We've got a big farm-machinery maker that wants a crop-spraying drone to sell under its own name, 30,000 a year. They'll be back every year asking for a lower price. I want the works cost under €4,500 without the battery, and nothing in it that only gets cheaper if we work faster. The users are spraying contractors: one person, one pickup, turning round all day.

It carries 40 L, 40 kg of liquid. Ready to fly with battery and an empty tank it should weigh 50 kg. One charge has to spray a full tank at 10 L/min or better and bring the drone home. If a motor stops, it must still come down under control. It holds its own height over the crop, sees trees and poles by day and night, sends the pilot a picture and tells him how much liquid is left. The battery is the customer's: 52 V, 30 Ah, 12 kg, 256 mm wide, 120 deep and 308 high without its handle. It drops in from above. For the road the drone folds by hand, without tools, into a pickup bed of 2.0 by 1.1 m. It's never taller than 900 mm, so he can pour into it, and it stands full on a 15 degree bank. Count on 1.5 g in gusts and pull-ups, 40 °C, pesticide, fertiliser, dust and a hose-down every evening.

We're a plastics and light-metal shop with an assembly line. We have nobody for hand lay-up, and line people are trained in days, so no shimming or matching of parts.

---

**What 92 kg in the air asks for**

The brief adds up to 90 kg loaded. I size for 92 kg, which weighs 902 N. Shared by four corners at 1.5 g, that is 92 × 9.81 × 1.5 / 4 = 340 N up at the end of each arm.

**Eight rotors on four arms**

Four single rotors are cheapest, but when one motor stops, a corner has no lift at all. Eight arms with 0.95 m rotors would fill the same 3.6 m circle with nearly the same disc area, but they need eight hinges and latches, and eight tubes to stow. I put two opposed rotors on each of four arms.

Rotors of 1,372 mm sweep 5.9 m² in four columns. Ideal hover power is 902^1.5 / √(2 × 1.2 × 5.9) = 7.2 kW, so about 11 kW from the battery. Its 1.56 kWh then lasts about 8 minutes, and 40 L at 10 L/min takes 4. Front and rear discs pass about 40 mm apart at the closest, between the lower rotors.

The motor is a bought 100 × 33 mm stator and magnet ring at 48 rpm/V, driving directly. Its rated point of 12 N m at 1,900 rpm is 2.4 kW. Hover asks about 1.25 kW at the shaft, and torque follows power to the two-thirds, so it needs about 8 N m. Peak is 15.3 N m, nearly twice hover thrust. Two 6805 bearings carry 170 N of thrust, small against a static rating near 3 kN.

**Blades at 480,000 a year**

Laid-up carbon is lighter and stiffer, but the price and the lack of hands rule it out. The blades are moulded in PA6-GF30. The pull, about 5 kN by estimate at 2,500 rpm, goes into a stamped 7075 plate moulded into the root. The metal beside its eye is 2 × 5.35 × 2.5 = 27 mm², good for about 15 kN. Each blade turns on a steel bush. The bolt clamps bell, bush and clamp together and squeezes no plastic, and an O-ring sets the folding friction. Lower blades have more pitch, 381 mm against 330, because they work in the upper rotor's wash.

**Rails with the tank astride**

A single cast frame would be over 700 mm long, with a large hole for the tank. Two extruded 6061 boxes, 60 × 24 × 2.5 mm, need only sawing, drilling and paint. By the tank's side feet the moment is at most 340 N × 0.73 m = 250 N m. Beside the screw holes 5.1 cm³ of section modulus is left, so the stress is about 50 MPa. Die-cast A380 trays join the rails and hold the boards. Sleeves in the rails keep the fork bolts from crushing them.

Avionics sit in the nose, the tank in the middle and the battery behind it. By estimate the centre of mass moves from 20 mm behind the rotors' middle when empty to 28 mm ahead when full.

The rails fall 11 degrees toward the nose, which puts the front hinges 120 mm below the rear ones. Folded, the tubes lie outside the rails, the front ones below the rear ones.

**Arms that fold but don't rattle**

The tubes are bought rolled carbon, 50 × 45 mm. The weakest place is beside the hose slot of a rear tube: 220 N m gives about 70 MPa. Aluminium of the same size would bear that, but adds 1 kg over four arms.

The cast root turns on a 10 mm steel pin. If the bushes alone carry the 260 N m, each sees 260 / 0.034 = 7.7 kN, or 64 MPa on a 10 × 12 mm bush. A hand lever pushes an adjustable screw 1.2 mm past centre against a hardened pin, with 0.6 kN. The setting is made once by screw, so the latch needs no matched parts. A sprung catch must be lifted before the lever opens, and a switch reports arm out and lever shut. The root is alike above and below, so one die serves all four corners.

Tubes and fittings are drilled in jigs before they are bonded, so no part is matched to another. Each hole may lie 0.15 mm off either way, and the tube 0.1 mm aside in its seat. A dowel can so miss by 0.3 mm along the arm and 0.4 mm round it, 0.5 mm in all. With 5.1 mm holes in both there would be only 0.1 mm of play. The tube's holes are therefore 6 mm, which makes it 0.55 mm, and glue fills it. While that sets, a jig holds hinge and motor seat in line.

**Liquid: two pumps, two discs**

A shaft seal would wear in fertiliser. Each pump turns its impeller through a closed can by magnets, so no turning shaft has to be sealed. The motor gives 0.08 N m at 7,000 rpm, or 59 W; 5 L/min at 1 bar takes 8 W of hydraulic power. The coupling holds 0.2 N m. A round chamber with a radial outlet lets one set of parts serve both sides, with both outlets at the same height.

Spinning discs set the droplet size by speed, where nozzles tie it to pressure. They hang under the rear pods on stalks, fixed to tubes through the lower motors. Throwing 5 L/min off a 76 mm rim takes 0.083 × ω × 0.038² N m, so the 0.1 N m motor reaches about 8,000 rpm at full flow. Its 12,000 rpm needs 3.3 L/min or less.

The tank is blown HDPE with welded fittings. It rests on three 50 kg load cells, because a float would misread in a tilted, sloshing tank.

**Eyes, wires and covers**

An all-round radar stands on the nose and a second looks down. Stereo lenses and lamps face forward. The tilting camera weighs 45 g; even 10 mm off its axis it would need only 0.004 N m, against 0.02.

Eight AWG8 pairs run from the tail's power board through grommets, hinges and tubes to finned controllers beside the pods. They carry 27 A each in hover and 54 A at rated torque. A chafed one could start a fire, so each positive wire has an 80 A fuse on the power board. Peak torque draws 77 A for seconds; at a steady 80 A the wire would reach about 120 °C by estimate, and its silicone bears 180 °C. Throttle goes by CAN and also by a separate PWM wire. Nose and tail covers are moulded ASA, which stands sun; the frame floors drain at their low edge.

**Order of assembly and service**

Rails, skids, frames and forks come first, then boards, then arms, built on the bench with their motors and controllers. Blades, atomizers, harness plugs, nose, tank, pumps, pod shells and tail follow. The tank comes out after the pump cover, its plugs and hoses, the flow meter, the pumps and two keeper screws. The strainer comes out by the drain cap. An arm leaves with its loom.

**Check against the brief**

- 40 L and 40 kg: provided for; the filled volume is to be tested.
- 50 kg ready to fly: missed. Pieces come to about 52.3 kg and wires to 2.9 kg. Loaded it is 95 kg, and the arm load rises from 340 to 350 N. There is no cheap cure for 5.2 kg: will the buyer take 55 kg, or pay for lighter parts?
- Full tank and home on one charge, at 10 L/min: to be tested; about 8 minutes of hover against 4 of spraying.
- One motor stopped: to be tested; by sum, six rotors carry the full drone. Alone, the other rotor at that corner would need about 16 N m with a full tank and has 15.3, so the drone would sink. Empty, there is margin. The flight controller therefore idles a rotor at the diagonal corner too, the one that turns against the stopped one, so that six share the lift and the heading holds; that function isn't in the model yet. Each needs 16 × 2/3 = 10.7 N m, and the front ones 11.3 with the mass 28 mm ahead, or 11.7 at the full 95 kg; that is close to the rated 12, so the test must be flown with a full tank.
- Height, obstacles, picture, liquid left: equipment fitted, to be tested.
- Customer's battery: met for size; 256 × 120 mm slides down between side guides 257 mm apart, with 127 mm from tank to tail. Its grooves, latch and socket are assumed, as is the nose that holds the socket and stands 45 mm out behind the 120; all must be agreed with the customer.
- Pickup bed: about 1,700 × 1,020 mm folded, by layout estimate, to be tested. The rear lower blades would meet the front hinges, so they stand out while the arms fold; then they are turned ahead and cost length.
- By hand, without tools: no tools needed. The lever opens at 600 × 1.2 / 130 = 6 N plus friction; the push past the cradle pads is still to be measured.
- One person: open. Without its battery it weighs 43 kg, so a ramp or hoist has to be settled with the buyer.
- 900 mm height: met. The highest blade tip reaches about 790 mm, and folded it is about 800.
- 15 degree bank: met by sum. Half the track over the height of the mass, 219 / 540, gives 22 degrees.
- 1.5 g: the hinge pin is the tightest, near 515 MPa, or 530 at the full 95 kg, and relies on its heat treatment. The model names only the steel; it must call for class 8.8 at least, which yields at 640 MPa. Fatigue of pin and blade roots in all-day use has yet to be worked out. To be tested.
- 40 °C: to be tested; estimates are 92 °C for an atomizer motor and 99 °C for a pump motor. Both hold their drivers, so I need the makers' limits.
- Chemicals, dust and hosing: to be tested.
- €4,500: not costed. Moulded blades, one root for all corners, one motor eight times and one pump design serve it. Wiring, screws and gluing remain hand work, which only gets cheaper by working faster. To meet the brief, looms must be bought ready-made and screws and glue put in by machine; that must be costed before release.
- No shimming or matching: met by sum. There are no shims, as the latch screw takes up the tolerance, and no matching, as the play in the arm tubes' dowel holes, 0.55 mm, covers a scatter of 0.5.

The hose turns into the stalk on a tight 28 mm radius. That stays open: if its maker asks for more, the turn must be widened or get an elbow.

The buyer's answer on weight holds up the drone's release.

design.py (build123d, millimetres) builds the pieces and their assembly, and ends with product, the parts list, where each made piece names the folder of its shop programs. Its other words: bodies: what moves as one, the first standing still; joins: how the copies of a body hold; joints: a tree, each at 0 in the pose drawn; stops: copies that meet at the end of a range; springs: their two ends; order: each copy with the way it comes from, and how far; show: about six seconds of the product at work; bends: pressed aside as the other moves; carries: the load of its use; yearly: how many are made in a year; spec: the ratings, loads, sizes and flows of such a product; drives: what moves each axis; tools: tool points with their payload; balances: it walks, flies, swims or balances; harnesses: wires and cables with their ends, holds and runs, cut to length. Part 1 of 5:

FILE: design.py
"""Coaxial eight-rotor spraying drone, 40 L. x to its right, y forward, z up."""
import functools
from collections import defaultdict, namedtuple
from contextlib import contextmanager
from math import atan, cos, hypot, pi, radians, sin, sqrt, tan

from build123d import *


X, Y, Z = Vector(1, 0, 0), Vector(0, 1, 0), Vector(0, 0, 1)
SIDES = (1, -1)
DRAFT = 1
CORNER_R, SHUT_OFF = 1.2, 3.5  # in a moulding's inside corners, and the lean of edges where its mould shuts on itself
STOCK = 0.5  # on cast faces that are machined
PITCH = {2.5: 0.45, 3: 0.5, 4: 0.7, 5: 0.8, 6: 1, 8: 1.25, 10: 1, 12: 1.5}
WASHERS = {5: (10, 5.3, 1), 8: (16, 8.4, 1.6)}  # ISO 7089

# Centre frame. Along the rails: s forward from y = 0, h above their centre line.
RAIL_X, RAIL_W, RAIL_H, RAIL_WALL = 195, 24, 60, 2.5
RAIL_Z, RAIL_FALL, RAIL_ENDS = 564, 11, (-296, 430)
RAIL_IN, RAIL_MID = RAIL_X - RAIL_W, RAIL_X - RAIL_W / 2
FRAME_WALL, FRAME_END, FRAME_FLOOR, FRAME_TOP = 3.5, 6, 2.5, 27
WAY_D, LOOM_X = 30, 143  # cable ways through rail and fork, and into the front frame
SLEEVE = (10, 7, RAIL_W - RAIL_WALL)  # keeps a fork's bolt from crushing the rail
CLIP_S, CLIP_D, CLIP_TAB, HOSE_CLIP_S = (-80, 90, 225), 19, 18, -131
CELL_S, CELL_H, CELL_PITCH, CELL_AHEAD = -35, 12, 34, 221  # load cells
CELL_BUTTON, FOOT_T = 16, 2.5  # the tank's feet sit over the cells' buttons
TANK_PIN, TANK_EYE, FOOT_TAB = (9, 18), 8, (13.5, 18, -21.5)  # a screw through each rail keeps the tank in, with play for weighing
FLOOR_DRAINS, FLOOR_DRAIN_D = (-140, -80, 80, 140), 8  # at the low edge of each frame's floor
RIVET_NUT, RIVET_THREAD = {3: 9, 4: 10}, 4.5  # their lengths, and the depth at which the thread starts
GUIDE_POSTS, GUIDE_FOOT, GUIDE_TOP = [(-143, 4), (-143, -19), (-118, -19)], 450, 584

# Front and rear: hinge middle, sweep and lean of the arm, its length, the pod's roll, the fold, the latch's swing, where the stowed blades point, and what sits on the rail there
End = namedtuple("End", "name hinge sweep lean length roll fold swing stow way bolts leg_bolts cradle_y frame")
FRONT = End("Front", (220, 356, 492), 29, 11, 740, -3.5, 115, 96, (-12, -15), 388, [(311, 19), (318, -20), (368, -17), (416, 20), (416, 2)], (286, 354), 182, (300, 430))
REAR = End("Rear", (220, -216, 612), -40, 4.5, 768, 6, 126, 52, (10, 65), -246, [(-170, 19), (-170, -19), (-274, 7), (-274, -20)], (-286, -219), -57, (-301, -223))

# Hinge: x along the arm, y toward the side that it folds to, z along the pin
PIN_Y, PIN_D, BUSH_D, KNUCKLE_R = 22, 10, 12, 13
FORK_PLATE, FORK_GAP, FORK_OUT, FORK_END = 6, 24.1, 31, 48
FORK_RIB, FORK_RIBS = 21, (-14, 9.5)  # height and places of the ribs between the cheeks
TONGUE, ROOT_FLANGE, ROOT_END = 23, 55, 108
TUBE_D, TUBE_BORE, SOCKET_D, DOWEL_D = 50, 45, 50.2, 5  # bore and dowels
ROOT_DOWEL, DOWEL_HOLE, TUBE_HOLE = 96, 5.1, 6  # the tube's holes are wider, so that it can be drilled before it is bonded
LEVER_AT, LEVER_PIN_D, LEVER_OPEN, LEVER_RIM = (43, -44), 6, 46, 9.5
STUD_Y, STUD_HEAD, STUD_WALL = -1.2, 5.3, (34, 42)  # the latch's screw bears 1.2 past centre, and is set to 0.6 kN
ANVIL_D, ANVIL_SEAT, ANVIL_LENGTH = 5, 4.97, 24  # the hardened pin that it bears on
ANVIL_AT = (ROOT_FLANGE - ANVIL_D / 2, LEVER_AT[1] + STUD_Y)
SENSOR_X, SENSOR_D, SENSOR_LENGTH, LOCK_MAGNET = 81, 5, 16, (4, 2)  # a Hall switch in the arm sees a magnet in the shut lever
RIB_Y = LEVER_AT[1] + LEVER_RIM  # the arm's rib, on which the shut lever stops

# Safety catch, from the lever's pin: the sprung grip hooks under a keeper on the arm, and lets go when it is lifted
GRIP_PIN, GRIP_PIN_D, GRIP_HALF, GRIP_SWING, LEVER_TIP = (90, 3), 4, 14.2, 19, 104
KEEPER_END, KEEPER_Y, HOOK_Y = 92.2, 13.5, 13.8
CATCH_SPRING, CATCH_FREE, SPRING_AT = (6, 4.4, 15.7), 20, (98.5, -2)  # outside, inside and fitted length; it presses with 14 N

# Cradles for the folded arms
CRADLE_R, CRADLE_W, CRADLE_FOOT, CRADLE_SCREWS = 26, 22, 4, [(-5, 0), (17, 16), (17, -16)]
JAW_MOUTH = [(0, 25.3), (20, 28)]

# Pod: x outward, z up the rotor axis, from the middle between the motors
POD_TILT = 4
DRUM_D, DRUM_H, SPIGOT_D, SPIGOT_Z, MOTOR_SCREW_Z = 112, 34, 100, 21, 27
NECK_END, NECK_FLOOR, NECK_DOWEL = -168, -104, -128
MOTOR_SCREW_ANGLES = (45, 135, 225, 315)
WINDOW = (-45, -13.5, 19.5)  # lead window of the drum
THROAT_D, THROAT_Z, GROMMET_X, LOOM_D, LOOM_Z, HOSE_D, HOSE_Z = 38, 6.5, -97, 17.5, -0.5, 10, 16
SHELL_ROWS, SHELL_WALL = [(-70, 0, 60), (-22, 13, 76), (22, 13, 76), (58, 0, 60)], 2  # z, centre, radius
SHELL_SCREWS, SHELL_SEAT, SHELL_LIP = [(-24, 25), (-24, -25)], 57, 49.8
ESC_X, ESC_Y, ESC_H, ESC_SCREWS = (-161, -49), 33, 24, (-68, -150)
ESC_BANK, FIN_PITCH = (-141, -111), 5  # the block over the capacitors, with six fins on one side and three on the other
ESC_FINS = [ESC_BANK[1] - 0.5 + FIN_PITCH * k for k in range(1, 7)] + [ESC_BANK[0] + 1 - FIN_PITCH * k for k in range(1, 4)]
ESC_SEAT, ESC_BOARD_Y, BOARD_T, FET_H = 31.5, 35, 1.6, 2.3
COVER_Z, COVER_SCREWS = 29.5, [(x, y) for x in (-66, -159) for y in (23, -23)]

# Motor 10033, 48 rpm/V, in the pod's z
STATOR_D, STATOR_BORE, STATOR_Z, STATOR_H = 100, 62, 48, 33
RING_D, RING_BORE, RING_Z, DECK_Z = 112, 106, 46, 88
BEARING, BEARING_LAND, BEARING_SEAT, BEARING_Z = (25, 37, 7), 28.8, 36.98, (46, 73)  # 6805 with C3 play
SHAFT_BORE, SHAFT_Z, HUB_TOP = 21, 38, 97
FAN_D, FAN_Z, FAN_T, FAN_STUD_R, EYE_D = 130, 103, 2, 50, 24
POST_D, POST_BORE, POST_Z, POST_SCREW_R, POST_PEG_Z, POST_PEG_D = 20, 17, (26, 157), 25, 146, 5.5

# Rotor
ROTOR_D, PIVOT_R, PIVOT_D, BLADE_ROOT, ROOT_R, WASHER_T, CLAMP_T = 1372, 44, 14, 12, 15, 1, 4.5
ROTOR_Z = FAN_Z + FAN_T + WASHER_T + BLADE_ROOT / 2
# Each blade turns on a steel bush that is bonded into the bell and let into the clamp. Its bolt, at 18 N m, draws these three tight, and no plastic
BLADE_PLAY, BUSH_SEATS = 0.1, (3, 2)
CLAMP_Z = ROTOR_Z + BLADE_ROOT / 2 + WASHER_T + BLADE_PLAY
BUSH_Z = FAN_Z - BUSH_SEATS[0]
BLADE_BUSH = (PIVOT_D - 0.04, 8.2, CLAMP_Z + BUSH_SEATS[1] - BUSH_Z)
DRAG_RING, DRAG_GROOVE = (19, 2), 1.5  # an O-ring in the clamp presses on the washer and sets the folding friction
# The root is moulded solid over a plate, whose eye alone bears 15 kN, three times the pull at top speed
SPADE = [(-12.5, -12.5, 12.4), (7, -12.5, 11), (11.5, -6, 4), (48, -5, 20), (66, -1, 2), (66, 6, 2), (48, 9, 20), (22, 10.5, 20), (8, 12.5, 20), (-12.5, 12.5, 12.4)]
SPADE_T, SPADE_Z, SPADE_HOLES = 2.5, -0.25, [(0, 0, PIVOT_D + 0.3), *[(x, 2.2, 4) for x in (28, 38, 48)]]
UPPER_PITCH, LOWER_PITCH, BLADE_FOLD = 330, 381, (-110, 108)
# from the pivot, leading edge, trailing edge, thickness, share of the pitch angle
BLADE_ROWS = [(0, 13, -13, 10, 0), (22, 14, -14, 9.5, 0), (48, 17, -19, 7.5, 0.1), (80, 23, -31, 6, 0.55), (120, 30, -49, 5.8, 0.95), (170, 34, -61, 5.6, 1.1), (230, 34, -61, 5.4, 1.2),
              (300, 32, -54, 5, 1.25), (380, 29, -46, 4.5, 1.3), (460, 26, -38, 4, 1.35), (540, 23, -30, 3.3, 1.4), (600, 20, -25, 2.8, 1.45), (ROTOR_D / 2 - PIVOT_R, 16, -21, 2.2, 1.45)]

# Stalk and atomizer, in the pod's frame
STALK_TOP, KNEE_Z, STALK_D, ATOMIZER = -133, -224, 28, (-86, 0, -381)
HEAD_D, HEAD_TOP, DISC_D, FEED_Z, FEED_R = 48, 36, 76, 25, 42
ATOMIZER_LENGTH, SHAFT_FLAT, DISC_FLOOR, DISC_STUB = 47, 1.6, 4, 9  # its motor and the disc's seat
COOLING_R, COOLING_SPANS = (7, 17), [(12, 48), (132, 168), (192, 228), (312, 348)]  # windows in the motor plate: splash and the disc's draught cool the sealed motor, and its cup drains
STALK_SLIT, STALK_RIBS = 1, (-139.5, -144.5, -149.5, -154.5)  # where the halves clamp the post
STALK_LUGS = [(19.5, -146), (-19.5, -146), (-17.5, -205), (-56, -256)]
ANTENNA_TIP, AERIAL_LENGTH = -250, 60
SHEATH_SCREW = (12.5, 152)  # the sheath comes off for a change of motor or blades

# Landing gear: corners of the skid's centre line (y, z), from the rear leg to the front leg
SKID_D, SKID_WALL, SKID_R, SKID_X, SKID_LEAN = 28, 1.5, 75, 219, 4
SKID_CORNERS = [(-420, 14), (-245, 14), (-113, 146), (111, 146), (243, 14), (413, 14)]
LEG_RAKE = {"Rear": 17, "Front": -14}
CROSSBAR_D, CROSSBAR_Z = 20, {"Rear": 228, "Front": 210}
SOCKET_FLOOR, SOCKET_MOUTH, SOCKET_BOLT, SOCKET_FLAT = 14, 62, 42, 17.42
TEE_SCREWS, TEE_SLIT = [(22, 24), (22, -24), (46, 0)], 1

# Covers and tank: flat facets as (a point, the way it faces), mirrored in x, with rounded edges
WALL = 2.2
TAIL_SEAM, TAIL_FRONT, TAIL_NOTCH = 622, -214, -298
TAIL = [((90, 0, 731), (1, -2, 10)), ((205, -290, 655), (8, -2, 10)), ((207, 0, 622), (20, 0, 1)), ((207, 0, 622), (20, 0, -1)), ((205, 0, 580), (6, 0, -5)),
        ((0, -338, 622), (0, -8, 1)), ((0, -338, 622), (0, -7, -2)), ((0, -320, 560), (0, -1, -1)), ((0, 0, 541), (0, 0, -1)),
        ((172, -338, 622), (6, -6, 1)), ((172, -338, 622), (6, -6, -2)), ((0, -180, 0), (0, 1, 0))]
RTK_AT, RTK_D, RTK_H = (162, -240, 682), 44, 28
PLUG_Y, PLUG_TOP, PLUG_SIZE, PLUG_GAP, PACK_LIFT = -229, 666, (86, 16), 1.5, 3  # the pack's nose stays 3 above the plug, and hangs on its guides alone
PANEL_Z, PANEL_DIMPLE = PLUG_TOP - 0.6, (40, -246)  # the sunk panel round the plug
STRIKER_AT, STRIKER_D, STRIKER_W, STRIKER_Z, STRIKER_R, STRIKER_THREAD = (0, PLUG_Y - 19, PANEL_Z), 3, 20, (-7, 14), 4.5, 6
STRIKER_PLATE = (30, 8, 1.5, 3.5)
NOSE_SEAM, NOSE_BOTTOM = 430, 414
NOSE = [((180, 304, 570), (1, 6, 20)), ((0, 478, 505), (0, 7, 10)), ((193, 304, 556), (10, 3, 10)), ((195, 0, 430), (40, 0, 1)), ((195, 438, 430), (20, 9, 1)), ((0, 480, 430), (0, 30, 1)),
        ((0, 0, 400), (0, 0, -1)), ((0, 270, 0), (0, -1, 0))]
HUMP = [((0, 350, 609), (0, 9, 19)), ((50, 522, 527), (20, 4, 6)), ((0, 526, 430), (0, 30, 1)), ((0, 0, 395), (0, 0, -1)), ((0, 341, 570), (0, -30, 1))]
RADAR_AT, RADAR_D, RADAR_H = (0, 460, 556), 76, 118
LAMP_AT, STEREO_AT, CAMERA_AT, LOWER_RADAR_AT = (154, 467), (47, 474), (0, 512, 383), (112, 400, NOSE_BOTTOM)
TILT_STOP, TILT_STOP_Z = (-1, 1, -18, 12), 21  # a rib over the camera stops its lens both ways, so that it can't wind up its cable
NOSE_SCREW_S, CHIN_WAY = (325, 404), (60, 498)
GRILLE_X, GRILLE_Y, BROW, LENS_D = (70, 86), range(382, 450, 8), (22, 458), 12
FLOOR_SCREWS = {"Front": [(55, 402), (-55, 402), (0, 386)], "Rear": [(127, -250), (-127, -250), (0, -250)]}
TANK_WALL, TANK_SEAM, TANK_REAR, TANK_EDGE = 2.5, 85, -78, 14
TANK_SEAT = RAIL_Z + (RAIL_H / 2 + CELL_H) / cos(radians(RAIL_FALL)) - TANK_SEAM * tan(radians(RAIL_FALL))
TANK_TOP = [((194, 85, 0), (40, 1, 0)), ((194, 85, 0), (40, -1, 0)), ((0, 85, 734), (0, -1, 30)), ((0, 85, 734), (0, 1, 5)), ((0, 292, 655), (0, 1, 2)), ((0, 292, 655), (0, 4, 5)),
            ((0, 338, 0), (0, 1, 0)), ((164, 85, 734), (30, -2, 30)), ((164, 85, 734), (5, 1, 5)), ((150, 292, 655), (3, 3, 5)), ((194, 283, 0), (1, 1, 0)), ((0, -86, 0), (0, -1, 0)), ((194, -52, 0), (1, -1, 0)),
            ((0, -86, 700), (0, -1, 1)), ((0, 85, TANK_SEAT), (0, -sin(radians(RAIL_FALL)), -cos(radians(RAIL_FALL)))), ((0, 85, TANK_SEAT), (0, 1, -60))]
TANK_WELL = [((148, 85, 592), (120, 3, -10)), ((148, 85, 592), (120, -3, -7.8)), ((0, TANK_REAR, 0), (0, -1, 0)), ((0, 284, 590), (0, 7, -2)), ((0, 214, 345), (0, 2, -5)),
             ((0, -30, 260), (0, 1, -30)), ((0, -30, 260), (0, -1, -30)), ((110, 284, 590), (7, 7, -2.5)), ((0, 0, 648), (0, 0, 1))]
TANK_HOLLOW = [((50, 0, 712), (10, 1, -5)), ((0, 55, 712), (0, 2, -1)), ((0, 0, 712), (0, 1, -20)), ((0, 0, 800), (0, 0, 1)), ((0, -200, 0), (0, -1, 0))]
TANK_DENT = [((48, -86, 0), (1, 1, 0)), ((0, -79, 0), (0, 1, 0)), ((0, -86, 658), (0, 1, -1)), ((0, 0, 800), (0, 0, 1)), ((0, -120, 0), (0, -1, 0))]
CREASE_Z = (331, 385)
FILLER, FILLER_TILT, FILLER_D, CAP_D = (-128, TANK_SEAM, 765), -8, 105, 110
SPOUT_D, COLLAR_LIP, COLLAR_H, FILLER_PITCH, FILLER_THREAD, FILLER_RUN, CAP_SKIRT, CAP_GAP, VENT_D, VENT_Z = 96, 2, 23, 3, (-3.1, -13.3), 0.9, 15, 2.4, 8, 13  # M105 x 3, off in three turns
OUTLET_D, OUTLET_BORE, OUTLET_Z, PUMP_AT = 44, 32, 246, (0, -30, 222)
TANK_BOSSES, BOSS_H = [(x, z) for x in (40, -40) for z in (292, 356)] + [(95, 300), (-95, 300)], 10
METER_Z, METER_Y, PUMP_COVER_Y = 324, -99, -116
HOSE_BORE, PUSH_IN, ELBOW_RISE, METER_INLET = 7, 12, 18, 36
DELIVERY_Z = PUMP_AT[2] + ELBOW_RISE - PUSH_IN
DELIVERY_TUBE = (HOSE_D, HOSE_BORE, METER_Z - METER_INLET + PUSH_IN - DELIVERY_Z)
BATTERY_X, BATTERY_Y, BATTERY_Z = 128, (-212, -92), (382, 690)

# Pump, along its axis from the middle of the tee
UNION_D, TEE_END, CASING_Z, CASING_D, PORT_Z, EAR_R = 40, 36.5, (50, 72), 58, 61, 33
UNION_LENGTH, UNION_GAP, DRAIN_D, DRAIN_END = 19, 1.6, 30, 52
PORT_PITCH, PORT_THREAD, DRAIN_THREAD = 2, 9, 9.8  # coarse threads, cut after moulding in place of moulded ones
BULKHEAD_Z, HOUSING_END, PUMP_SOCKET = 102, 147, 156
PUMP_VENT_Z, PUMP_VENT_SPANS = 107, [(50, 160), (200, 310)]  # windows above and below the sealed motor, open toward the nose: the passing air cools it, and its cup drains
CAN_SPIGOT, SEAL_LEAD = 5, (0.5, 1.5)  # 18 degree lead-ins for the can's O-ring, on the spigot and in the casing's mouth, ISO 3601-2
STRAINER_D, STRAINER_FLOOR, STRAINER_INLET, TEE_PORT = 22, 17, (12, 20), 14  # the strainer's seat behind the drain cap, and the ways into and out of it
GATE_FLAT = 0.75  # a flat on the strainer's closed end keeps the gate's vestige off the seat

# Boards
SIGNAL_S, SIGNAL_H, SIGNAL_SIZE = 370, -3, (232, 96)
SIGNAL_SCREWS = [(x, y) for x in (-110, 0, 110) for y in (42, -42)]
MODULE_X, MODULE_SIZE, MODULE_SCREWS, MODULE_POSTS = (-72, 0, 72), (62, 66), [(x, y) for x in (26, -26) for y in (28, -28)], [(21, 0), (-21, 0)]
MODULE_DROP, GASKET_FREE, GASKET_T, GASKET_HOLE = 6, 2.5, 2, 5.8
POWER_S, POWER_H, POWER_SIZE, POWER_T = -262, -21, (232, 66), 3.2
PLUG_SCREWS, PLUG_FOOT = [(x, y) for x in (50, -50) for y in (27, 7)], 5
POWER_SCREWS = [(x, y) for x in (-110, 110) for y in (27, -27)] + PLUG_SCREWS
PLUG_PINS = ((17, 6, 28, -17, -6, -28), 22)
LUG_POST, LUG_T = (10, 6), 1  # each controller's supply is bolted to two terminals of the power board
LUG_LEG_D, LUG_LEGS = 1.6, [(x, y) for x in (-3.5, 0, 3.5) for y in (-3.5, 0, 3.5) if x or y]
LUGS = {(side, end, level, net): (side * x, way * y) for side in SIDES for end, x in (("Rear", 99), ("Front", 66)) for net, way in (("VBAT", 1), ("GND", -1)) for level, y in (("upper", 21), ("lower", 9))}
FUSES, FUSE_SIZE = [side * x for side in SIDES for x in (63, 77, 91, 105)], (11, 6, 5)  # one for each controller, in the strip between the terminals of both poles
MODULES, LINK_Y, LINK_PINS, MODULE_VENT = ("Spray", "Avionics", "Radio"), 15, 28, (23, 14, 15)
VIDEO_LINK, VIDEO_PAD, VIDEO_AT = (32, 26, 3.5), (26, 22, 2.2), (0, -6)

# A controller's pins in its board; on its terminal's face (y, z), the bullet sockets and the signal socket
TERMINAL_X, TERMINAL_Y = (-57, -54.3), (-13.2, -8.2, -3.2, 2.4, 8.2, 13.6)
BULLETS = {"U": (-12, 43.2), "V": (-7.3, 37.3), "W": (-2.6, 43.2), "GND": (2.1, 37.3), "VBAT": (6.8, 43.2)}
SIGNAL_PLUG, SIGNAL_NETS = (13.3, 40), "CANH CANL RET PWM +12V GND LOCK"

Socket = namedtuple("Socket", "kind x y turn nets")
BUS = "GND CANH CANL"
POWER_SOCKETS, SIGNAL_SOCKETS = {}, {}
for which, sign, no in (("right", 1, 1), ("left", -1, 2)):
    fore, aft = (f"FLY{no}H FLY{no}L {back} PWM{4 * no - k} PWM{4 * no - k + 1}" for back, k in (("GND", 3), (f"RET{no}", 1)))
    trunk = f"FEED{no} {BUS if sign > 0 else 'GND'}"
    POWER_SOCKETS.update({f"{which} {name}": Socket(kind, sign * x, y, (90 + 90 * sign) * (name == "arm"), nets) for name, kind, x, y, nets in (
        ("arm", "PH", 49, -10, aft), ("flight", "PH", 49, -24, aft), ("trunk", "PH", 30, -24, trunk), ("pump", "PH", 11, -24, f"PUMP{no} {BUS}"), ("atomizer", "Micro-Fit", 29, -9, f"SPRAY{no} {BUS}"))})
    SIGNAL_SOCKETS.update({f"{which} {name}": Socket(kind, sign * x, y, 90 * (y < 20), nets) for name, kind, x, y, nets in (
        ("trunk", "PH", 88, 0, trunk), ("arm", "PH", 45, 2, fore), ("flight", "PH", 58, 0, aft), ("cell", "PH", 72, 0, f"EXC GND W{no}P W{no}N"),
        ("sky", "U.FL", 88, 22, f"SKY{no} GND"), ("air", "U.FL", 94, 38, f"AIR{no} GND"), ("lamp", "PH", 76, 38, "AUX4 LAMPS"))})
SIGNAL_SOCKETS.update({name: Socket("PH", x, 38, 0, nets) for name, x, nets in (
    ("radar", -14, f"AUX3 {BUS}"), ("stereo", -38, f"AUX2 {BUS}"), ("camera", 14, "AUX1 GND USBP USBN"), ("gimbal", 38, f"AUX1 {BUS}"), ("lower radar", 58, f"AUX2 {BUS}"))})
SIGNAL_SOCKETS["front cell"] = Socket("PH", 20, 0, 0, "EXC GND W3P W3N")


# ---- Places

def polar(r, angle, z=0):
    return Vector(r * cos(radians(angle)), r * sin(radians(angle)), z)


def spot(place, *point):
    """A point of a place, in the frame that the place stands in."""
    return (place * Pos(*point)).position


def heading(place, way):
    return spot(place, Vector(way)) - place.position


def frame_at(origin, z, x=None):
    return Location(Plane(Vector(origin), x_dir=x, z_dir=z))


def sided(v, side):
    return Vector(side * Vector(v).X, Vector(v).Y, Vector(v).Z)


HERE, FLIP = Location(), Rot(180, 0, 0)
ALONG_X, ALONG_Y = frame_at((0, 0, 0), X, Y), frame_at((0, 0, 0), Y, X)  # sketches in (y, z) and in (x, -z)
UPRIGHT = frame_at((0, 0, 0), -Y, X)  # sketches in (x, z)
RAIL = Pos(0, 0, RAIL_Z) * Rot(-RAIL_FALL, 0, 0)
NECK = Rot(0, POD_TILT, 0)  # the arm's line in the pod
FRONT_CELL = Pos(0, TANK_SEAM, TANK_SEAT) * frame_at((0, 0, 0), -Vector(TANK_TOP[-1][1]), X) * Pos(0, CELL_AHEAD, -CELL_H)
FILLER_AT = Pos(*FILLER) * Rot(0, FILLER_TILT, 0)


def hinge_place(end, side=1):
    lean = Rot(end.lean, 0, 0)
    return frame_at(sided(end.hinge, side), heading(lean, Z) * (side if end is REAR else -side), sided(heading(lean, polar(1, end.sweep)), side))


def pod_place(end, side=1):
    hinge = hinge_place(end, side)
    out = heading(hinge, X)
    return frame_at(spot(hinge, end.length, 0, 0), Z - out * out.Z, out) * Rot(side * end.roll, 0, 0) * NECK.inverse()


def rail_face(side=1):
    """The outer face of a rail: x along it, y up, z outward."""
    return RAIL * frame_at((side * RAIL_X, 0, 0), X * side, Y * side)


def pin_spot(end):
    """The hinge pin, seen from the rail's face."""
    return spot(rail_face().inverse() * hinge_place(end), 0, PIN_Y, 0)


def skid_point(y, z, side=1):
    return Vector(side * (SKID_X - (z - SKID_D / 2) * tan(radians(SKID_LEAN))), y, z)


def leg_point(end, z, side=1):
    y0, z0 = SKID_CORNERS[0 if end is REAR else -1]
    return skid_point(y0 + (z - z0) * tan(radians(LEG_RAKE[end.name])), z, side)


def leg_place(end, side=1):
    """Where the leg's axis meets the rail's underside: z down the leg, x square to the skid's plane."""
    low, high = leg_point(end, 0, side), leg_point(end, 100, side)
    up, normal = (high - low).normalized(), heading(RAIL, Z)
    top = low + up * ((spot(RAIL, 0, 0, -RAIL_H / 2) - low).dot(normal) / up.dot(normal))
    return frame_at(top, -up, heading(Rot(0, -side * SKID_LEAN, 0), X))


def skid_place(side=1):
    return Pos(skid_point(0, 0, side)) * Rot(0, -side * SKID_LEAN, 0)


def cradle_place(end, side=1):
    """On the rail's face: x outward, y toward the folded tube."""
    up = heading(Rot(end.lean, 0, 0), Z if end is REAR else -Z)
    return frame_at((side * RAIL_X, end.cradle_y, RAIL_Z - end.cradle_y * tan(radians(RAIL_FALL))), (X * side).cross(up), X * side)


def on_facet(facet, x, z):
    """A place on a facet that looks forward: z out of it, y downward."""
    (_, y0, z0), (_, ny, nz) = facet
    return frame_at((x, y0 - (z - z0) * nz / ny, z), (0, ny, nz), X)


# ---- Sketches and features

def outline(points, r=0, inset=0):
    """A sketch through corners (x, y) or (x, y, radius); its inset() gives it again, smaller all round."""
    if sum(a[0] * b[1] - b[0] * a[1] for a, b in zip(points, [*points[1:], points[0]])) < 0:
        points = points[::-1]
    corners, marks, edges = [Vector(c[0], c[1]) for c in points], [], []
    for k, c in enumerate(corners):
        a, b = (c - corners[k - 1]).normalized(), (corners[(k + 1) % len(corners)] - c).normalized()
        c, left = c + Z.cross(a + b) * (inset / (1 + a.dot(b))), 1 if a.cross(b).Z > 0 else -1
        if radius := points[k][2] if len(points[k]) > 2 else r:
            radius, half = max(radius - left * inset, 0.2), radians(a.get_angle(b)) / 2
            marks.append([c - a * radius * tan(half), c + (b - a).normalized() * radius * (1 / cos(half) - 1), c + b * radius * tan(half)])
        else:
            marks.append([c])
    for k, (mark, following) in enumerate(zip(marks, [*marks[1:], marks[0]])):
        assert (following[0] - mark[-1]).dot(corners[(k + 1) % len(corners)] - corners[k]) > 0, f"no room for the radius at {points[k]}"
        edges += [Edge.make_three_point_arc(*mark)] if len(mark) > 1 else []
        edges.append(Edge.make_line(mark[-1], following[0]))
    sketch = Face(Wire(edges))
    sketch.inset = lambda more: outline(points, r, inset + more)
    return sketch


def rect(x0, x1, y0, y1, r=0):
    return outline([(x0, y0), (x1, y0), (x1, y1), (x0, y1)], r)


def oblong(w, h, r=0):
    return rect(-w / 2, w / 2, -h / 2, h / 2, r)


def mirrored(points, r=0):
    """A sketch from its right half."""
    return outline([*points, *[(-p[0], *p[1:]) for p in points[::-1]]], r)


def sector(r0, r1, a0, a1, r=1.5):
    """A window between two radii and two angles."""
    return outline([tuple(polar(radius, a))[:2] for radius, a in ((r0, a0), (r1, a0), (r1, (a0 + a1) / 2), (r1, a1), (r0, a1), (r0, (a0 + a1) / 2))], r)


def profile(points):
    """A sketch (r, z) to revolve about z."""
    return UPRIGHT * outline(points)


def prism(sketch, z0, z1, draft=DRAFT, at=HERE):
    """The sketch extruded from z0 to z1, narrowing by the draft."""
    if not draft:
        return at * Solid.extrude(Pos(0, 0, z0) * sketch, Z * (z1 - z0))
    top = sketch.inset(abs(z1 - z0) * tan(radians(draft)))
    return at * Solid.make_loft([Pos(0, 0, z0) * sketch.outer_wire(), Pos(0, 0, z1) * top.outer_wire()], ruled=True)


def peg(start, way, d, length, draft=0):
    plane = Plane(Vector(start), z_dir=way)
    return Solid.make_cone(d / 2, d / 2 - length * tan(radians(draft)), length, plane) if draft else Solid.make_cylinder(d / 2, length, plane)


def turned(points, at=HERE):
    return at * Solid.revolve(profile(points), 360, Axis.Z)


def block(x0, x1, y0, y1, z0, z1):
    return Solid.make_box(abs(x1 - x0), abs(y1 - y0), abs(z1 - z0), Plane((min(x0, x1), min(y0, y1), min(z0, z1))))


def faceted(facets, r, inset=0):
    """The body within all facets and their mirror images, its edges rounded to r; with inset, the room inside a wall."""
    heart = block(-400, 400, -600, 700, 100, 900)
    for point, normal in facets:
        for side in SIDES if normal[0] else (1,):
            way = sided(normal, side).normalized()
            heart = heart.split(Plane(sided(point, side) - way * r, z_dir=way), Keep.BOTTOM)
    return heart.offset_3d([], r - inset)


def dished(core, floor=-Z, r=CORNER_R):
    """A core with the edges of its floor rounded; floor: the way in which that lies."""
    return core.fillet(r, core.faces().sort_by(Axis((0, 0, 0), floor))[-1].edges())


def seams_rounded(whole, *parts, r=CORNER_R):
    """What was joined or cut from the parts, rounded where they meet."""
    return whole.solid().fillet(r, new_edges(*parts, combined=whole.solid()))


def cut(*solids):
    add(list(solids), mode=Mode.SUBTRACT)


def keep(solid):
    add(solid, mode=Mode.INTERSECT)


def pad(*sizes, **more):
    add(prism(*sizes, **more))


def pocket(*sizes, **more):
    cut(prism(*sizes, **more))


def boss(*sizes):
    add(peg(*sizes))


def bore(*sizes):
    cut(peg(*sizes))


def ring(d, inside, z0, z1):
    revolve(profile([(inside / 2, z0), (d / 2, z0), (d / 2, z1), (inside / 2, z1)]))


Drilled = namedtuple("Drilled", "at along d depth kind sink", defaults=("clear", 0))  # kind: clear, tap or ream


def drill(holes):
    """Drilled holes with the drill's point; a tapped one has its core hole two pitches deeper."""
    tools = []
    for h in holes:
        r = h.d / 2
        core, deep = (r - PITCH[h.d] / 2, h.depth + 2 * PITCH[h.d]) if h.kind == "tap" else (r, h.depth)
        mouth = [(h.sink / 2, 0), (r, h.sink / 2 - r)] if h.sink else [(r, 0)]
        tools.append(turned([(0, 0), *mouth, *([(r, h.depth), (core, h.depth)] if h.kind == "tap" else []), (core, deep), (0, deep + 0.6 * core)], frame_at(h.at, h.along)))
    cut(*tools)


def other_hand(part, about=Plane.YZ):
    with BuildPart() as p:
        add(part)
        mirror(about=about, mode=Mode.REPLACE)
    return p.part


# ---- Centre frame and landing gear

def rivet_nuts(side):
    """Thread, mouth and way in of each. Right rail for side 1, left for -1; x across from its middle."""
    across, top = RAIL_W / 2 * side, RAIL_H / 2
    nuts = [(4, (-across, s, 16), X * side) for s in CLIP_S] + [(4, (0, HOSE_CLIP_S, -top), Z)]
    nuts += [(4, (across, (p := spot(RAIL.inverse() * cradle_place(end), 0, y, z)).Y, p.Z), -X * side) for end in (FRONT, REAR) for y, z in CRADLE_SCREWS]
    nuts.append((4, (across, CELL_S + TANK_PIN[0], TANK_PIN[1]), -X * side))
    return nuts + [(3, (0, CELL_S + k * CELL_PITCH / 2, top), -Z) for k in SIDES] + [(3, (-4 * side, s, top), -Z) for s in NOSE_SCREW_S]


def rail_holes(side):
    """A sleeve or a screw's head passes the near wall and bears on the far one."""
    def stepped(at, way, across, near, far):
        return [Drilled(at, way, far, across + 1), Drilled(at, way, near, 2 * RAIL_WALL)]

    face, inward = RAIL_W / 2 * side, -X * side
    holes = [Drilled(at, way, d + 2, 2 * RAIL_WALL, "clear", d + 3) for d, at, way in rivet_nuts(side)]
    holes += [hole for s, h in GUIDE_POSTS for hole in stepped((face, s, h), inward, RAIL_W, 8.5, 4.5)]
    for end in (FRONT, REAR):
        holes += [hole for s, h in end.bolts for hole in stepped((face, s, h), inward, RAIL_W, SLEEVE[0] + 0.2, 6.6)]
        holes += [hole for s in end.leg_bolts for hole in stepped((0, s, RAIL_H / 2), -Z, RAIL_H, 9, 5.5)]
        holes.append(Drilled((face, end.way, 0), inward, WAY_D, RAIL_W + 1))
    return holes + [Drilled((face, CELL_S + TANK_PIN[0], TANK_PIN[1]), inward, 4.2, RAIL_W + 1)]


def make_rivet_nut(d):
    """Bought, with a flush head; drawn without the bulge that setting raises behind the wall"""
    r = d / 2
    with BuildPart() as p:
        revolve(profile([(r + 0.4, 0), (r + 1.5, 0), (r + 1, -0.5), (r + 1, -RIVET_NUT[d]), (r, -RIVET_NUT[d]), (r, -RIVET_THREAD), (r + 0.4, -RIVET_THREAD)]))
    return p.part


def make_rail(side):
    with BuildPart() as p:
        pad(oblong(RAIL_W, RAIL_H, 3), *RAIL_ENDS, 0, ALONG_Y)
        pocket(oblong(RAIL_W - 2 * RAIL_WALL, RAIL_H - 2 * RAIL_WALL, 3 - RAIL_WALL), *RAIL_ENDS, 0, ALONG_Y)
        drill(rail_holes(side))
    return p.part


def board_posts(end):
    s0, h, screws = (SIGNAL_S, SIGNAL_H, SIGNAL_SCREWS) if end is FRONT else (POWER_S, POWER_H, POWER_SCREWS)
    return [Vector(x, s0 + y, h) for x, y in screws]


CELL_TOWER = RAIL.inverse() * FRONT_CELL


def end_frame_holes(end):
    holes = [Drilled(at, -Z, 3, 8 if end is FRONT else 10, "tap") for at in board_posts(end)] + [Drilled((x, s, -RAIL_H / 2), Z, 4, 7, "tap") for x, s in FLOOR_SCREWS[end.name]]
    for side in SIDES:
        holes += [Drilled((side * RAIL_IN, s, h), -X * side, 6, 13, "tap") for s, h in end.bolts]
        holes += [Drilled(spot(CELL_TOWER, side * CELL_PITCH / 2, 0, 0), heading(CELL_TOWER, -Z), 3, 7, "tap")] * (end is FRONT)
    return holes


def cell_tower(inset=0):
    """The hollow tower under the front load cell."""
    s = CELL_TOWER.position.Y
    tower = prism(rect(-28 + inset, 28 - inset, s - 17 + inset, s + 17 - inset, 6 - inset), -RAIL_H / 2 - bool(inset), 95, 1.5)
    return tower - CELL_TOWER * block(-50, 50, -50, 50, -1.5 * inset, 50)


def make_end_frame(end, cast=False):
    """A die-cast tray between the rails that carries a board"""
    (s0, s1), low, floor = end.frame, -RAIL_H / 2, FRAME_FLOOR - RAIL_H / 2
    inside, ear = RAIL_IN - FRAME_END, end.bolts[0][0] + 10
    with BuildPart() as p:
        pad(rect(-RAIL_IN - 5, RAIL_IN + 5, s0, s1), low, FRAME_TOP, 0.7)
        if end is REAR:
            for side in SIDES:
                pad(rect(side * (inside - 1), side * (RAIL_IN + 4), s1 - 5, ear, 2), low, FRAME_TOP)
                pad(outline([(side * 142, s1 - 2), (side * (inside + 2), s1 - 2), (side * (inside + 2), ear - 6)]), low, floor, 0)
        keep(block(-RAIL_IN, RAIL_IN, s0 - 50, s1 + 100, -50, 50))
        tray = prism(rect(-inside, inside, s0 + FRAME_WALL + 0.5, s1 - FRAME_WALL - 0.5), FRAME_TOP + 4, floor)
        cut(tray.fillet(3, tray.edges()))
        for s, h in dict(sorted(end.bolts)).items():
            for side in SIDES:
                pad(rect(side * (RAIL_IN - 9.6), side * (RAIL_IN - 2), s0 + 1 if s < s0 + 30 else s - 6, s1 - 1 if 0 < s1 - s < 30 else s + 6, 1.5), low, FRAME_TOP if h > 0 else h + 6)
        add([peg((at.X, at.Y, floor - 1), Z, 8.5, at.Z - floor + 1, 1.5) for at in board_posts(end)] + [peg((x, s, floor - 1), Z, 10, 3.5, 3) for x, s in FLOOR_SCREWS[end.name]])
        if end is FRONT:
            add(cell_tower())
            cut(cell_tower(FRAME_WALL))
            add([prism(outline([(side * 75, s0 + 2), (side * 120, s0 + 7.5), (side * 152, s0 + 7.5), (side * inside, s0 + 2)]), low, FRAME_TOP, 0.7) for side in SIDES])
            cut(*[prism(mirrored([(12, 2, 10), (17, FRAME_TOP + 1)]), -s0 - 9, 3 - s0, 0, Pos(side * LOOM_X, 0, 0) * UPRIGHT) for side in SIDES])
            for x in (-138, -72, 72, 138):
                pocket(rect(x - 16, x + 16, 342, 390, 6), floor + 1, low - 1, 3)
        cut(*[peg((x, s1 - 12.5, floor + 1), -Z, FLOOR_DRAIN_D, 5, 3) for x in FLOOR_DRAINS])
        for side in SIDES:
            bore((side * (RAIL_IN + 1), end.way, 0), -X * side, WAY_D + 1, 10, 2)
        if not cast:
            drill(end_frame_holes(end))
    return p.part


def socket_holes(end):
    foot = leg_place(end).inverse() * RAIL
    return [Drilled(spot(foot, RAIL_MID, s, -RAIL_H / 2), heading(foot, -Z), 5, 9, "tap") for s in end.leg_bolts] + [Drilled((19, 0, SOCKET_BOLT), -X, 5.1, 38)]


def make_leg_socket(end, cast=False):
    """Right-hand; z down the leg. Its foot lies aslant against the rail."""
    foot = leg_place(end).inverse() * RAIL * Pos(RAIL_MID, 0, -RAIL_H / 2)
    s0, s1 = end.leg_bolts[0] - 9, end.leg_bolts[1] + 9
    with BuildPart() as p:
        pad(outline([(spot(foot, k * RAIL_W / 2, s, -3).X, spot(foot, 0, s, -3).Y) for k, s in ((-1, s0), (1, s0), (1, s1), (-1, s1))], 6), -35, 40)
        keep(foot * block(-90, 90, -600, 600, -7.5, 20))
        boss((0, 0, -15), Z, 36, SOCKET_MOUTH + 15, 0.6)
        cut(foot * block(-90, 90, -600, 600, 0, 90))
        if cast:
            bore((0, 0, SOCKET_MOUTH), -Z, SKID_D - STOCK, SOCKET_MOUTH - SOCKET_FLOOR, 0.8)
        else:
            cut(turned([(0, SOCKET_FLOOR), (SKID_D / 2 + 0.1, SOCKET_FLOOR), (SKID_D / 2 + 0.1, SOCKET_MOUTH - 0.5), (SKID_D / 2 + 0.6, SOCKET_MOUTH), (0, SOCKET_MOUTH)]))
        bore((0, 0, SOCKET_FLOOR + 1), -Z, 24, 35, 1)
        if not cast:
            drill(socket_holes(end))
    return p.part


def skid_line():
    """The corners of the skid's centre line, in its own plane x = 0."""
    points = [spot(leg_place(REAR), 0, 0, SOCKET_FLOOR), *[skid_point(y, z) for y, z in SKID_CORNERS], spot(leg_place(FRONT), 0, 0, SOCKET_FLOOR)]
    return [Vector(0, (q := spot(skid_place().inverse(), p)).Y, q.Z) for p in points]


def skid_holes():
    return [Drilled(spot(skid_place().inverse() * leg_place(end), SKID_D / 2 + 1, 0, SOCKET_BOLT), -X, 5.1, SKID_D + 2) for end in (FRONT, REAR)]


def make_skid():
    line = skid_line()
    with BuildPart() as p:
        with BuildLine() as path:
            FilletPolyline(*line, radius=SKID_R)
        with BuildSketch(Plane(line[0], x_dir=X.cross(line[1] - line[0]), z_dir=line[1] - line[0])):
            Circle(SKID_D / 2)
            Circle(SKID_D / 2 - SKID_WALL, mode=Mode.SUBTRACT)
        sweep(path=path.wire())
        drill(skid_holes())
    return p.part


def crossbar_half(end):
    return round(leg_point(end, CROSSBAR_Z[end.name]).X) - 17


def crossbar_holes(end):
    return [Drilled((side * (leg_point(end, CROSSBAR_Z[end.name]).X - TEE_SCREWS[2][0]), 0, CROSSBAR_D / 2), -Z, 3.6, CROSSBAR_D + 1) for side in SIDES]


def make_crossbar(end):
    half = crossbar_half(end)
    with BuildPart() as p:
        boss((-half, 0, 0), X, CROSSBAR_D, 2 * half)
        bore((-half, 0, 0), X, CROSSBAR_D - 2 * SKID_WALL, 2 * half)
        drill(crossbar_holes(end))
    return p.part


def make_tee_clamp(threaded):
    """Half of the clamp between leg (along y) and crossbar (along x)."""
    leg, half = polar(1, 90 - SKID_LEAN * cos(radians(15))), -1 if threaded else 1
    with BuildPart() as p:
        boss(leg * -40, leg, SKID_D + 6, 80)
        boss((0, 0, 0), X, CROSSBAR_D + 6, 60)
        pad(outline([(8, -31, 0), (26, -31), (46, -9, 0), (46, 9, 0), (26, 31), (8, 31, 0)], 5), 0, 3 * half)
        web = p.edges().filter_by_position(Axis.Z, 3 * half - 0.1, 3 * half + 0.1)
        fillet(web.filter_by(Axis((0, 0, 0), leg)) + web.filter_by(Axis.X).filter_by_position(Axis.Y, -20, 20), CORNER_R)
        add([peg((x, y, 0), Z * half, 8.5, ((10, 18) if threaded else (5, 14.5))[y == 0], DRAFT) for x, y in TEE_SCREWS])
        keep(prism(rect(-30, 55, -32, 32), TEE_SLIT / 2 * half, 20 * half, 2))
        bore(leg * -50, leg, SKID_D, 100)
        bore((0, 0, 0), X, CROSSBAR_D, 70)
        cut(*[peg((x, y, 0), Z * half, 2.6 if threaded else 3.7, 19, -0.55) for x, y in TEE_SCREWS])
    return p.part


def cradle_centre(end):
    """The middle of the jaw, so that the folded tube lies against its back."""
    folded = cradle_place(end).inverse() * hinge_place(end) * Pos(0, PIN_Y, 0) * Rot(0, 0, end.fold) * Pos(0, -PIN_Y, 0)
    way = heading(folded, X)
    middle = folded.position - way * (folded.position.Z / way.Z)
    return middle + X * (CRADLE_R - TUBE_D / 2 - abs(way.X) * CRADLE_W / 2)


def cradle_pads(end):
    """On both flanks of the jaw's mouth, z toward the tube, which squeezes past them."""
    x, y, _ = cradle_centre(end)
    flanks = [(k, Vector(JAW_MOUTH[1][0], k * (JAW_MOUTH[1][1] - JAW_MOUTH[0][1])).normalized()) for k in SIDES]
    return [frame_at(Vector(x, y + k * (JAW_MOUTH[0][1] - 0.1)) + flank * 9.6, flank.cross(Z) * k, flank) for k, flank in flanks]


def make_cradle_pad():
    with BuildPart() as p:
        pad(oblong(7, 16, 1), 0, 2, 0)
    return p.part


def cradle_holes():
    return [Drilled((CRADLE_FOOT, y, z), -X, 4.3, 6) for y, z in CRADLE_SCREWS]


def make_cradle(end, cast=False):
    """A jaw on a foot, cored from both sides to a rim, a web and ribs."""
    x, y, _ = cradle_centre(end)
    jaw, half, rim = Pos(x, y, 0), CRADLE_W / 2, 2.6
    back = [(x - 10, y - 37), (x + 14, y - 30), (x + 14, y + 30), (x - 20, y + 38, 16), (x - 42, y + 10, 16), (0, 28)]
    with BuildPart() as p:
        pad(outline([(0, -26), (CRADLE_FOOT, -26), (CRADLE_FOOT, 2, 2), *back], 1), 0, half, 0.6)
        cut(peg((x, y, half), -Z, 2 * CRADLE_R + 0.25, half, 0.6), prism(outline([(x + out, y + k * wide) for k in SIDES for out, wide in JAW_MOUTH[::k]]), half, 0, 0.6))
        ribs = [prism(rect(10, 130, -1.1, 1.1), 1, half + 1, DRAFT, jaw * Rot(0, 0, a)) for a in range(125, 246, 30)]
        ends = [prism(rect(x0, x1, -50, y + 50), 0, half + 1, 0.6) for x0, x1 in ((-5, CRADLE_FOOT), (x + 2, x + 40))]
        cores = prism(outline([(0, -0.5), *back], 3, rim), half, 1.4) - [peg((x, y, 1), Z, 2 * (CRADLE_R + rim), half, DRAFT), *ends, *ribs]
        for core in cores.solids():
            r = CORNER_R / 2 if core.bounding_box().max.X > x else CORNER_R  # the cores that run out into the jaw's tips are narrow
            cut(dished(core.fillet(1.15 * r, core.edges().filter_by_position(Axis.Z, 2, half - 1)), r=r))
        pad(rect(0, CRADLE_FOOT, 4, 27, 1), 0, half + 10, 0.6)
        mirror(about=Plane.XY)
        if not cast:
            drill(cradle_holes())
    return p.part


def guide_posts():
    return [spot(RAIL, 0, s, h) for s, h in GUIDE_POSTS]


def make_battery_guide():
    """Right-hand; x from the battery's side. A tongue runs in the battery's groove, and the battery hangs on its end."""
    reach, middle, low = RAIL_IN - BATTERY_X, sum(BATTERY_Y) / 2, GUIDE_FOOT
    shape = [(middle - 22, low), (middle + 24, low), (-104, 545), (-104, 607), (middle - 22, 607)]
    with BuildPart() as p:
        pad(outline(shape, 6), 0.5, 11, DRAFT, ALONG_X)
        ribs = [prism(rect(middle - 30, middle + 60, z - 1.1, z + 1.1), 3, 12, DRAFT, ALONG_X) for z in (low + 40, low + 80)]
        for core in (prism(outline(shape, 6, 2.6), 11, 3.5, DRAFT, ALONG_X) - ribs).solids():
            cut(dished(core.fillet(CORNER_R, core.edges().filter_by_position(Axis.X, 4, 10)), -X, 0.8))
        pad(rect(middle - 2, middle + 2, low + 4, GUIDE_TOP, 1), 1, -5, DRAFT, ALONG_X)
        add([peg(at + X * 3, X, 13, reach - 3, 1.5) for at in guide_posts()])
        for x, r in ((0.5, 0.5), (3.5, CORNER_R)):
            fillet([edge for face in p.faces().filter_by_position(Axis.X, x - 0.05, x + 0.05) for foot in face.inner_wires() for edge in foot.edges()], r)
        for at in guide_posts():
            bore(at, X, 7, reach - 16, 1.5)
            bore(at, X, 4.1, reach, 0.55)
    return p.part


def make_clip(d):
    """Bought nylon P-clip; its screw stands on z."""
    with BuildPart() as p:
        pad(rect(-6, 6, -CLIP_TAB, 5, 2), 0, 2, 0)
        boss((-6, -CLIP_TAB, d / 2 + 1), X, d + 2, 12)
        bore((-6, -CLIP_TAB, d / 2 + 1), X, d, 12)
        bore((0, 0, 0), Z, 4.3, 2)
    return p.part


def make_frame_grommet():
    """Grips the loom, lines its way through frame, rail and fork, and snaps over the fork's plate"""
    r, grip, out = WAY_D / 2, LOOM_D / 2, FRAME_END + RAIL_W + FORK_PLATE
    with BuildPart() as p:
        revolve(profile([(grip, -2.8), (r + 2.5, -2.8, 1), (r + 2.5, -0.8), (r, -0.8), (r, out), (r + 1, out), (r - 0.4, out + 2.5), (r - 2, out + 2.5, 1), (r - 2, 9), (grip, 5.5, 2)]))
    return p.part


def make_load_cell():
    r, top = CELL_BUTTON / 2, CELL_H - FOOT_T
    with BuildPart() as p:
        pad(oblong(44, 18, 3), 0, 4, 0)
        revolve(profile([(0, 4), (r, 4), (r, top, 1), (0, top)]))
        with GridLocations(CELL_PITCH, 0, 2, 1):
            Hole(1.7)
    return p.part


def foot_cup():
    r, floor = CELL_BUTTON / 2 + 0.8, CELL_H - FOOT_T
    return [(r, floor), (r + 0.1, 5.6), (r + 1, 4.6), (r + 3.2, 4.6), (r + 3.4, floor)]


def make_tank_foot():
    """Welded under the tank's shoulder; its cup keeps the tank on the front load cell"""
    with BuildPart() as p:
        pad(oblong(56, 28, 6), CELL_H, CELL_H - FOOT_T)
        revolve(profile(foot_cup()))
    return p.part


def make_side_foot(cast=False):
    """Right-hand; y inward. A saddle for the shoulder's edge, the cup, and a tab with an eye that runs down inside the rail"""
    floor, (near, far, tip), x = CELL_H - FOOT_T, FOOT_TAB, TANK_PIN[0]
    with BuildPart() as p:
        pad(rect(-28, 28, -12.5, 24, 5), floor, CELL_H + 3)
        cut(cell_places()[0].inverse() * faceted(TANK_TOP, TANK_EDGE))
        revolve(profile(foot_cup()))
        tab = prism(outline([(near - 0.3, floor), (near + 0.1, tip + 4), (near + 1.5, tip), (far - 0.2, tip), (far + 0.3, floor)]), -30, 30, 0, ALONG_X)
        add(tab & prism(rect(x - 17, x + 17, 0, 30), floor, tip, 8))
        if not cast:
            drill(foot_holes())
    return p.part


def foot_holes():
    return [Drilled((TANK_PIN[0], FOOT_TAB[1] + 0.5, TANK_PIN[1] - RAIL_H / 2), -Y, TANK_EYE, 6)]


# ---- Hinge and latch

def fork_hinge(end):
    return rail_face().inverse() * hinge_place(end)

def fork_holes(end):
    at = fork_hinge(end)
    holes = [Drilled((s, h, FORK_PLATE), -Z, 6.6, FORK_PLATE + 2) for s, h in end.bolts]
    return holes + [Drilled(spot(at, *xy, FORK_OUT), heading(at, -Z), d, 2 * FORK_OUT + 3, "ream", d + 1) for xy, d in (((0, PIN_Y), PIN_D), (LEVER_AT, LEVER_PIN_D))]


def fork_foot(end):
    """On the rail's face under the hinge pin: x toward the latch, y along the pin."""
    way = heading(fork_hinge(end), -Y)
    return frame_at((pin_spot(end).X, pin_spot(end).Y, 0), Z, Vector(way.X, way.Y).normalized())


FORK_CUTS = [(-70, 135, FORK_RIB), (26, 135, FORK_PLATE)]  # the milled gap: from, to and floor


def leg_relief(end, more=0, lean=2):
    socket = rail_face().inverse() * leg_place(end) * turned([(0, -20), (18.6 + more, -20), (18.6 + more, 70), (0, 70)], Rot(0, 0, 180))
    return socket.split(Plane((0, more + 0.4 - RAIL_H / 2, 0), z_dir=(0, -1, -tan(radians(lean)))), Keep.TOP)


def make_fork(end, cast=False):
    """Right-hand; it stands on the rail's face z = 0."""
    at, sweep = fork_hinge(end), abs(end.sweep)

    def foot(x, y, flare):
        way = polar(1, 180 + sweep + flare)
        return tuple(Vector(x, y) + way * ((spot(at, x, y, 0).Z - 2) / cos(radians(flare))))[:2]

    cheek = [foot(-6, 38, -20), (-6, 38, 10), (43, 38, 9), (FORK_END, 14, 20), (FORK_END, -33), (52, -37, 3), (52, -53, 8), foot(52, -53, 5)]
    feet = [spot(at, *cheek[k], z) for k in (0, -1) for z in (FORK_OUT, -FORK_OUT)]
    with BuildPart() as p:
        corners = [(c.X + dx, c.Y + dy) for c, r in [(c, 3) for c in feet] + [(Vector(b), 7) for b in end.bolts] for dx in (r, -r) for dy in (r, -r)]
        pad(outline(envelope(corners), 2), 0, FORK_PLATE, 2)
        for k in SIDES:
            inner = Plane(spot(at, 43, 38, k * (FORK_GAP - 0.3)), z_dir=heading(at, Z * k) - Z * tan(radians(0.7)))
            add(prism(outline(cheek), k * (FORK_GAP - 2.5), k * FORK_OUT, 0, at).split(inner, Keep.TOP))
            pocket(outline([(16, 33), (38, 33), (42, 10), (42, 0), (16, 0)], 3), k * FORK_OUT, k * (FORK_OUT - 2), 5, at)
            pocket(outline([(16, -4), (42, -4), (42, -30), (30, -30)], 3), k * FORK_OUT, k * (FORK_OUT - 2), 5, at)
        add([prism(rect(x - 2.5, x + 2.5, -FORK_GAP, FORK_GAP), FORK_PLATE - 1, FORK_RIB, DRAFT, fork_foot(end)) for x in FORK_RIBS])
        bore((end.way, 0, FORK_PLATE + 0.5), -Z, WAY_D + 0.6, 8, 2)
        cut(leg_relief(end))
        if not cast:
            for x0, x1, floor in FORK_CUTS:
                pocket(rect(x0, x1, -FORK_GAP, FORK_GAP, 10), floor, 100, 0, fork_foot(end))
            drill(fork_holes(end))
    return p.part


def envelope(points):
    """The corners of the convex outline round points."""
    halves = []
    for run in (sorted(points), sorted(points, reverse=True)):
        half = []
        for c in run:
            while len(half) > 1 and (half[-1][0] - half[-2][0]) * (c[1] - half[-2][1]) - (half[-1][1] - half[-2][1]) * (c[0] - half[-2][0]) < 1:
                half.pop()
            half.append(c)
        halves += half[:-1]
    return halves


def tube_socket(floor, mouth, at, cast):
    """The bonded seat of the arm tube, along z of its place, with its lead-in."""
    way, r = 1 if mouth > floor else -1, SOCKET_D / 2
    if cast:
        return at * peg((0, 0, mouth), -Z * way, SOCKET_D - 0.6, abs(mouth - floor), 0.7)
    return turned([(0, floor), (r, floor), (r, mouth - way * 0.8), (r + 0.8, mouth), (0, mouth)], at)


def root_holes():
    holes = [Drilled((0, PIN_Y, TONGUE), -Z, BUSH_D, 2 * TONGUE + 3, "ream", BUSH_D + 1)] + [Drilled((ROOT_DOWEL, k * 35, 0), -Y * k, DOWEL_HOLE, 13) for k in SIDES]
    return holes + [Drilled((SENSOR_X, RIB_Y, 0), Y, SENSOR_D + 0.1, SENSOR_LENGTH), Drilled((*ANVIL_AT, 13), -Z, ANVIL_SEAT, 28, "ream")]


def root_core():
    return peg((FORK_END, -29.8, 0), X, 5, 9, 4)


def root_pockets():
    return [prism(rect(*span, z, z + 11, 1.5), PIN_Y + KNUCKLE_R + 1.5, PIN_Y - KNUCKLE_R + 3, 1.2, ALONG_Y) for span in ((8.3, 21), (23.5, 35), (37.5, 51)) for z in (-18.5, -5.5, 7.5)]


def keeper():
    """The rib along the tube's socket runs on as the tongue that the catch hooks"""
    start, end, under, fall = FORK_END + 2, LEVER_AT[0] + KEEPER_END, LEVER_AT[1] + KEEPER_Y, tan(radians(0.6))
    side = [(start, RIB_Y + (start - LEVER_AT[0] - STUD_WALL[0]) * fall), (end, RIB_Y + (KEEPER_END - STUD_WALL[0]) * fall, 1), (end, under - 0.1), (end - 6, under), (ROOT_END + 1, -28.8), (ROOT_END - 1.5, -27), (start, -27)]
    return prism(outline(side), -7, 7, 0) & prism(rect(-40, -20, -4.7, 4.7), start, end, 0.6, ALONG_X)


def make_arm_root(cast=False):
    near, far = PIN_Y - KNUCKLE_R, PIN_Y + KNUCKLE_R
    with BuildPart() as p:
        pad(outline([(FORK_END + 1, near - 1), (FORK_END + 1, far + 0.7), (-KNUCKLE_R, far - 0.2, 12.7), (-KNUCKLE_R, near + 0.2, 12.7)]), -TONGUE, TONGUE, 0)
        for k in SIDES:
            gusset = prism(outline([(6, near + 1), (FORK_END + 1, near + 1), (FORK_END + 1, -24)]), k * 17, k * TONGUE, 0)
            add(gusset.split(Plane((FORK_END, 0, k * 18.5), z_dir=(1, 0, k * 50)), Keep.TOP))
        pad(rect(-31, far + 1, -FORK_OUT, FORK_OUT, 7), FORK_END, ROOT_FLANGE, 2, ALONG_X)
        tip, saddle = ANVIL_AT[1] - 4.5, ROOT_FLANGE - 0.8
        nose = prism(rect(tip, -28, -12.5, 12.5, 1), FORK_END, ROOT_FLANGE + 2, DRAFT, ALONG_X)
        room = prism(outline([(60, -30.5), (saddle, -31), (saddle, ANVIL_AT[1] + 0.5), (ANVIL_AT[0], ANVIL_AT[1] - 1), (ANVIL_AT[0], tip - 1), (60, tip - 1)]), -9, 9, 0)
        add(nose - (room & prism(rect(-60, -20, -8.5, 8.5), 60, FORK_END, DRAFT, ALONG_X)))
        add(turned([(0, ROOT_FLANGE), (30.5, ROOT_FLANGE), (29.3, ROOT_FLANGE + 2, 2), (28.4, ROOT_END, 1), (0, ROOT_END)], ALONG_X))
        add(keeper())
        cut(tube_socket(ROOT_FLANGE, ROOT_END, ALONG_X, cast))
        ways = [ALONG_X * Pos(0, 0, x) * outline([(y, -z, 5), (y, z, 5), (-3.5 - z, z, 15), (-3.5 - z, -z, 15)]) for x, y, z in ((FORK_END - 0.5, near - 1.4, 17.6), (ROOT_FLANGE + 0.5, near + 3, 18))]
        loft(ways, ruled=True, mode=Mode.SUBTRACT)  # flared where the loom slides as the arm folds
        cut(*root_pockets(), root_core())
        if cast:
            cut(*[peg((0, PIN_Y, k * TONGUE), -Z * k, BUSH_D - 1, TONGUE, 1.5) for k in SIDES])
        else:
            drill(root_holes())
    return p.part


def make_bush():
    with BuildPart() as p:
        revolve(profile([(PIN_D / 2 + 0.02, -12), (BUSH_D / 2 - 0.4, -12), (BUSH_D / 2, -11), (BUSH_D / 2, 0), (9, 0), (9, 1), (PIN_D / 2 + 0.02, 1)]))
    return p.part


# Cold-headed bolts: head across and high, socket, shank across and long, thread and its length
Bolt = namedtuple("Bolt", "head high socket d grip thread length")
HINGE_PIN = Bolt(17, 5, 6, PIN_D - 0.04, 2 * FORK_OUT - 1, 8, 14)
LATCH_PIN = Bolt(11, 3.5, 4, LEVER_PIN_D - 0.04, 2 * FORK_OUT - 1, 5, 10)
BLADE_BOLT = Bolt(16, 4, 6, 8, 20, 8, 16)


def bolt_profile(b, tail):
    tip, shoulder = -b.grip - b.length, [(b.d / 2 - 0.4, -b.grip)] * (b.d > b.thread)
    return [(0, b.high), (b.head / 2 - 0.8, b.high), (b.head / 2, b.high - 0.8), (b.head / 2, 0), (b.d / 2, 0), (b.d / 2, 0.4 - b.grip), *shoulder, (tail / 2, -b.grip), (tail / 2, tip), (0, tip)]


def hex_socket(across, top, depth):
    pocket(outline([tuple(polar(across / sqrt(3), 60 * k))[:2] for k in range(6)]), top, top - depth, 0)


def make_shoulder_bolt(b):
    with BuildPart() as p:
        revolve(profile(bolt_profile(b, b.thread)))
        hex_socket(b.socket, b.high, b.high - 1)
    return p.part


def lever_body(inset=0):
    """The lever's outside, or with inset its channel, which is open toward the arm."""
    over = 6 * bool(inset)
    heel = [(-15, -22), (13, -22), (13.5, -17 + inset)] if inset else [(-8.4, -9.2, 8), (12, -17, 10)]
    tip = SPRING_AT[0] - 5 if inset else LEVER_TIP
    plan = outline([(-9.5 - over, LEVER_RIM + over), *heel, (56, -16 + inset, 30), (80, -5 + inset, 10), (tip - 0.5, -5 + inset), (tip, LEVER_RIM + over)])
    high, low = 23.6 - 1.6 * inset, 11 - inset
    side = outline([(-30, -high), (26, -high, 30), (78, -low, 30), (110, -low), (110, low), (78, low, 30), (26, high, 30), (-30, high)])
    return prism(plan, -30, 30, 0) & prism(side, LEVER_RIM + 1, -25, DRAFT, ALONG_Y)
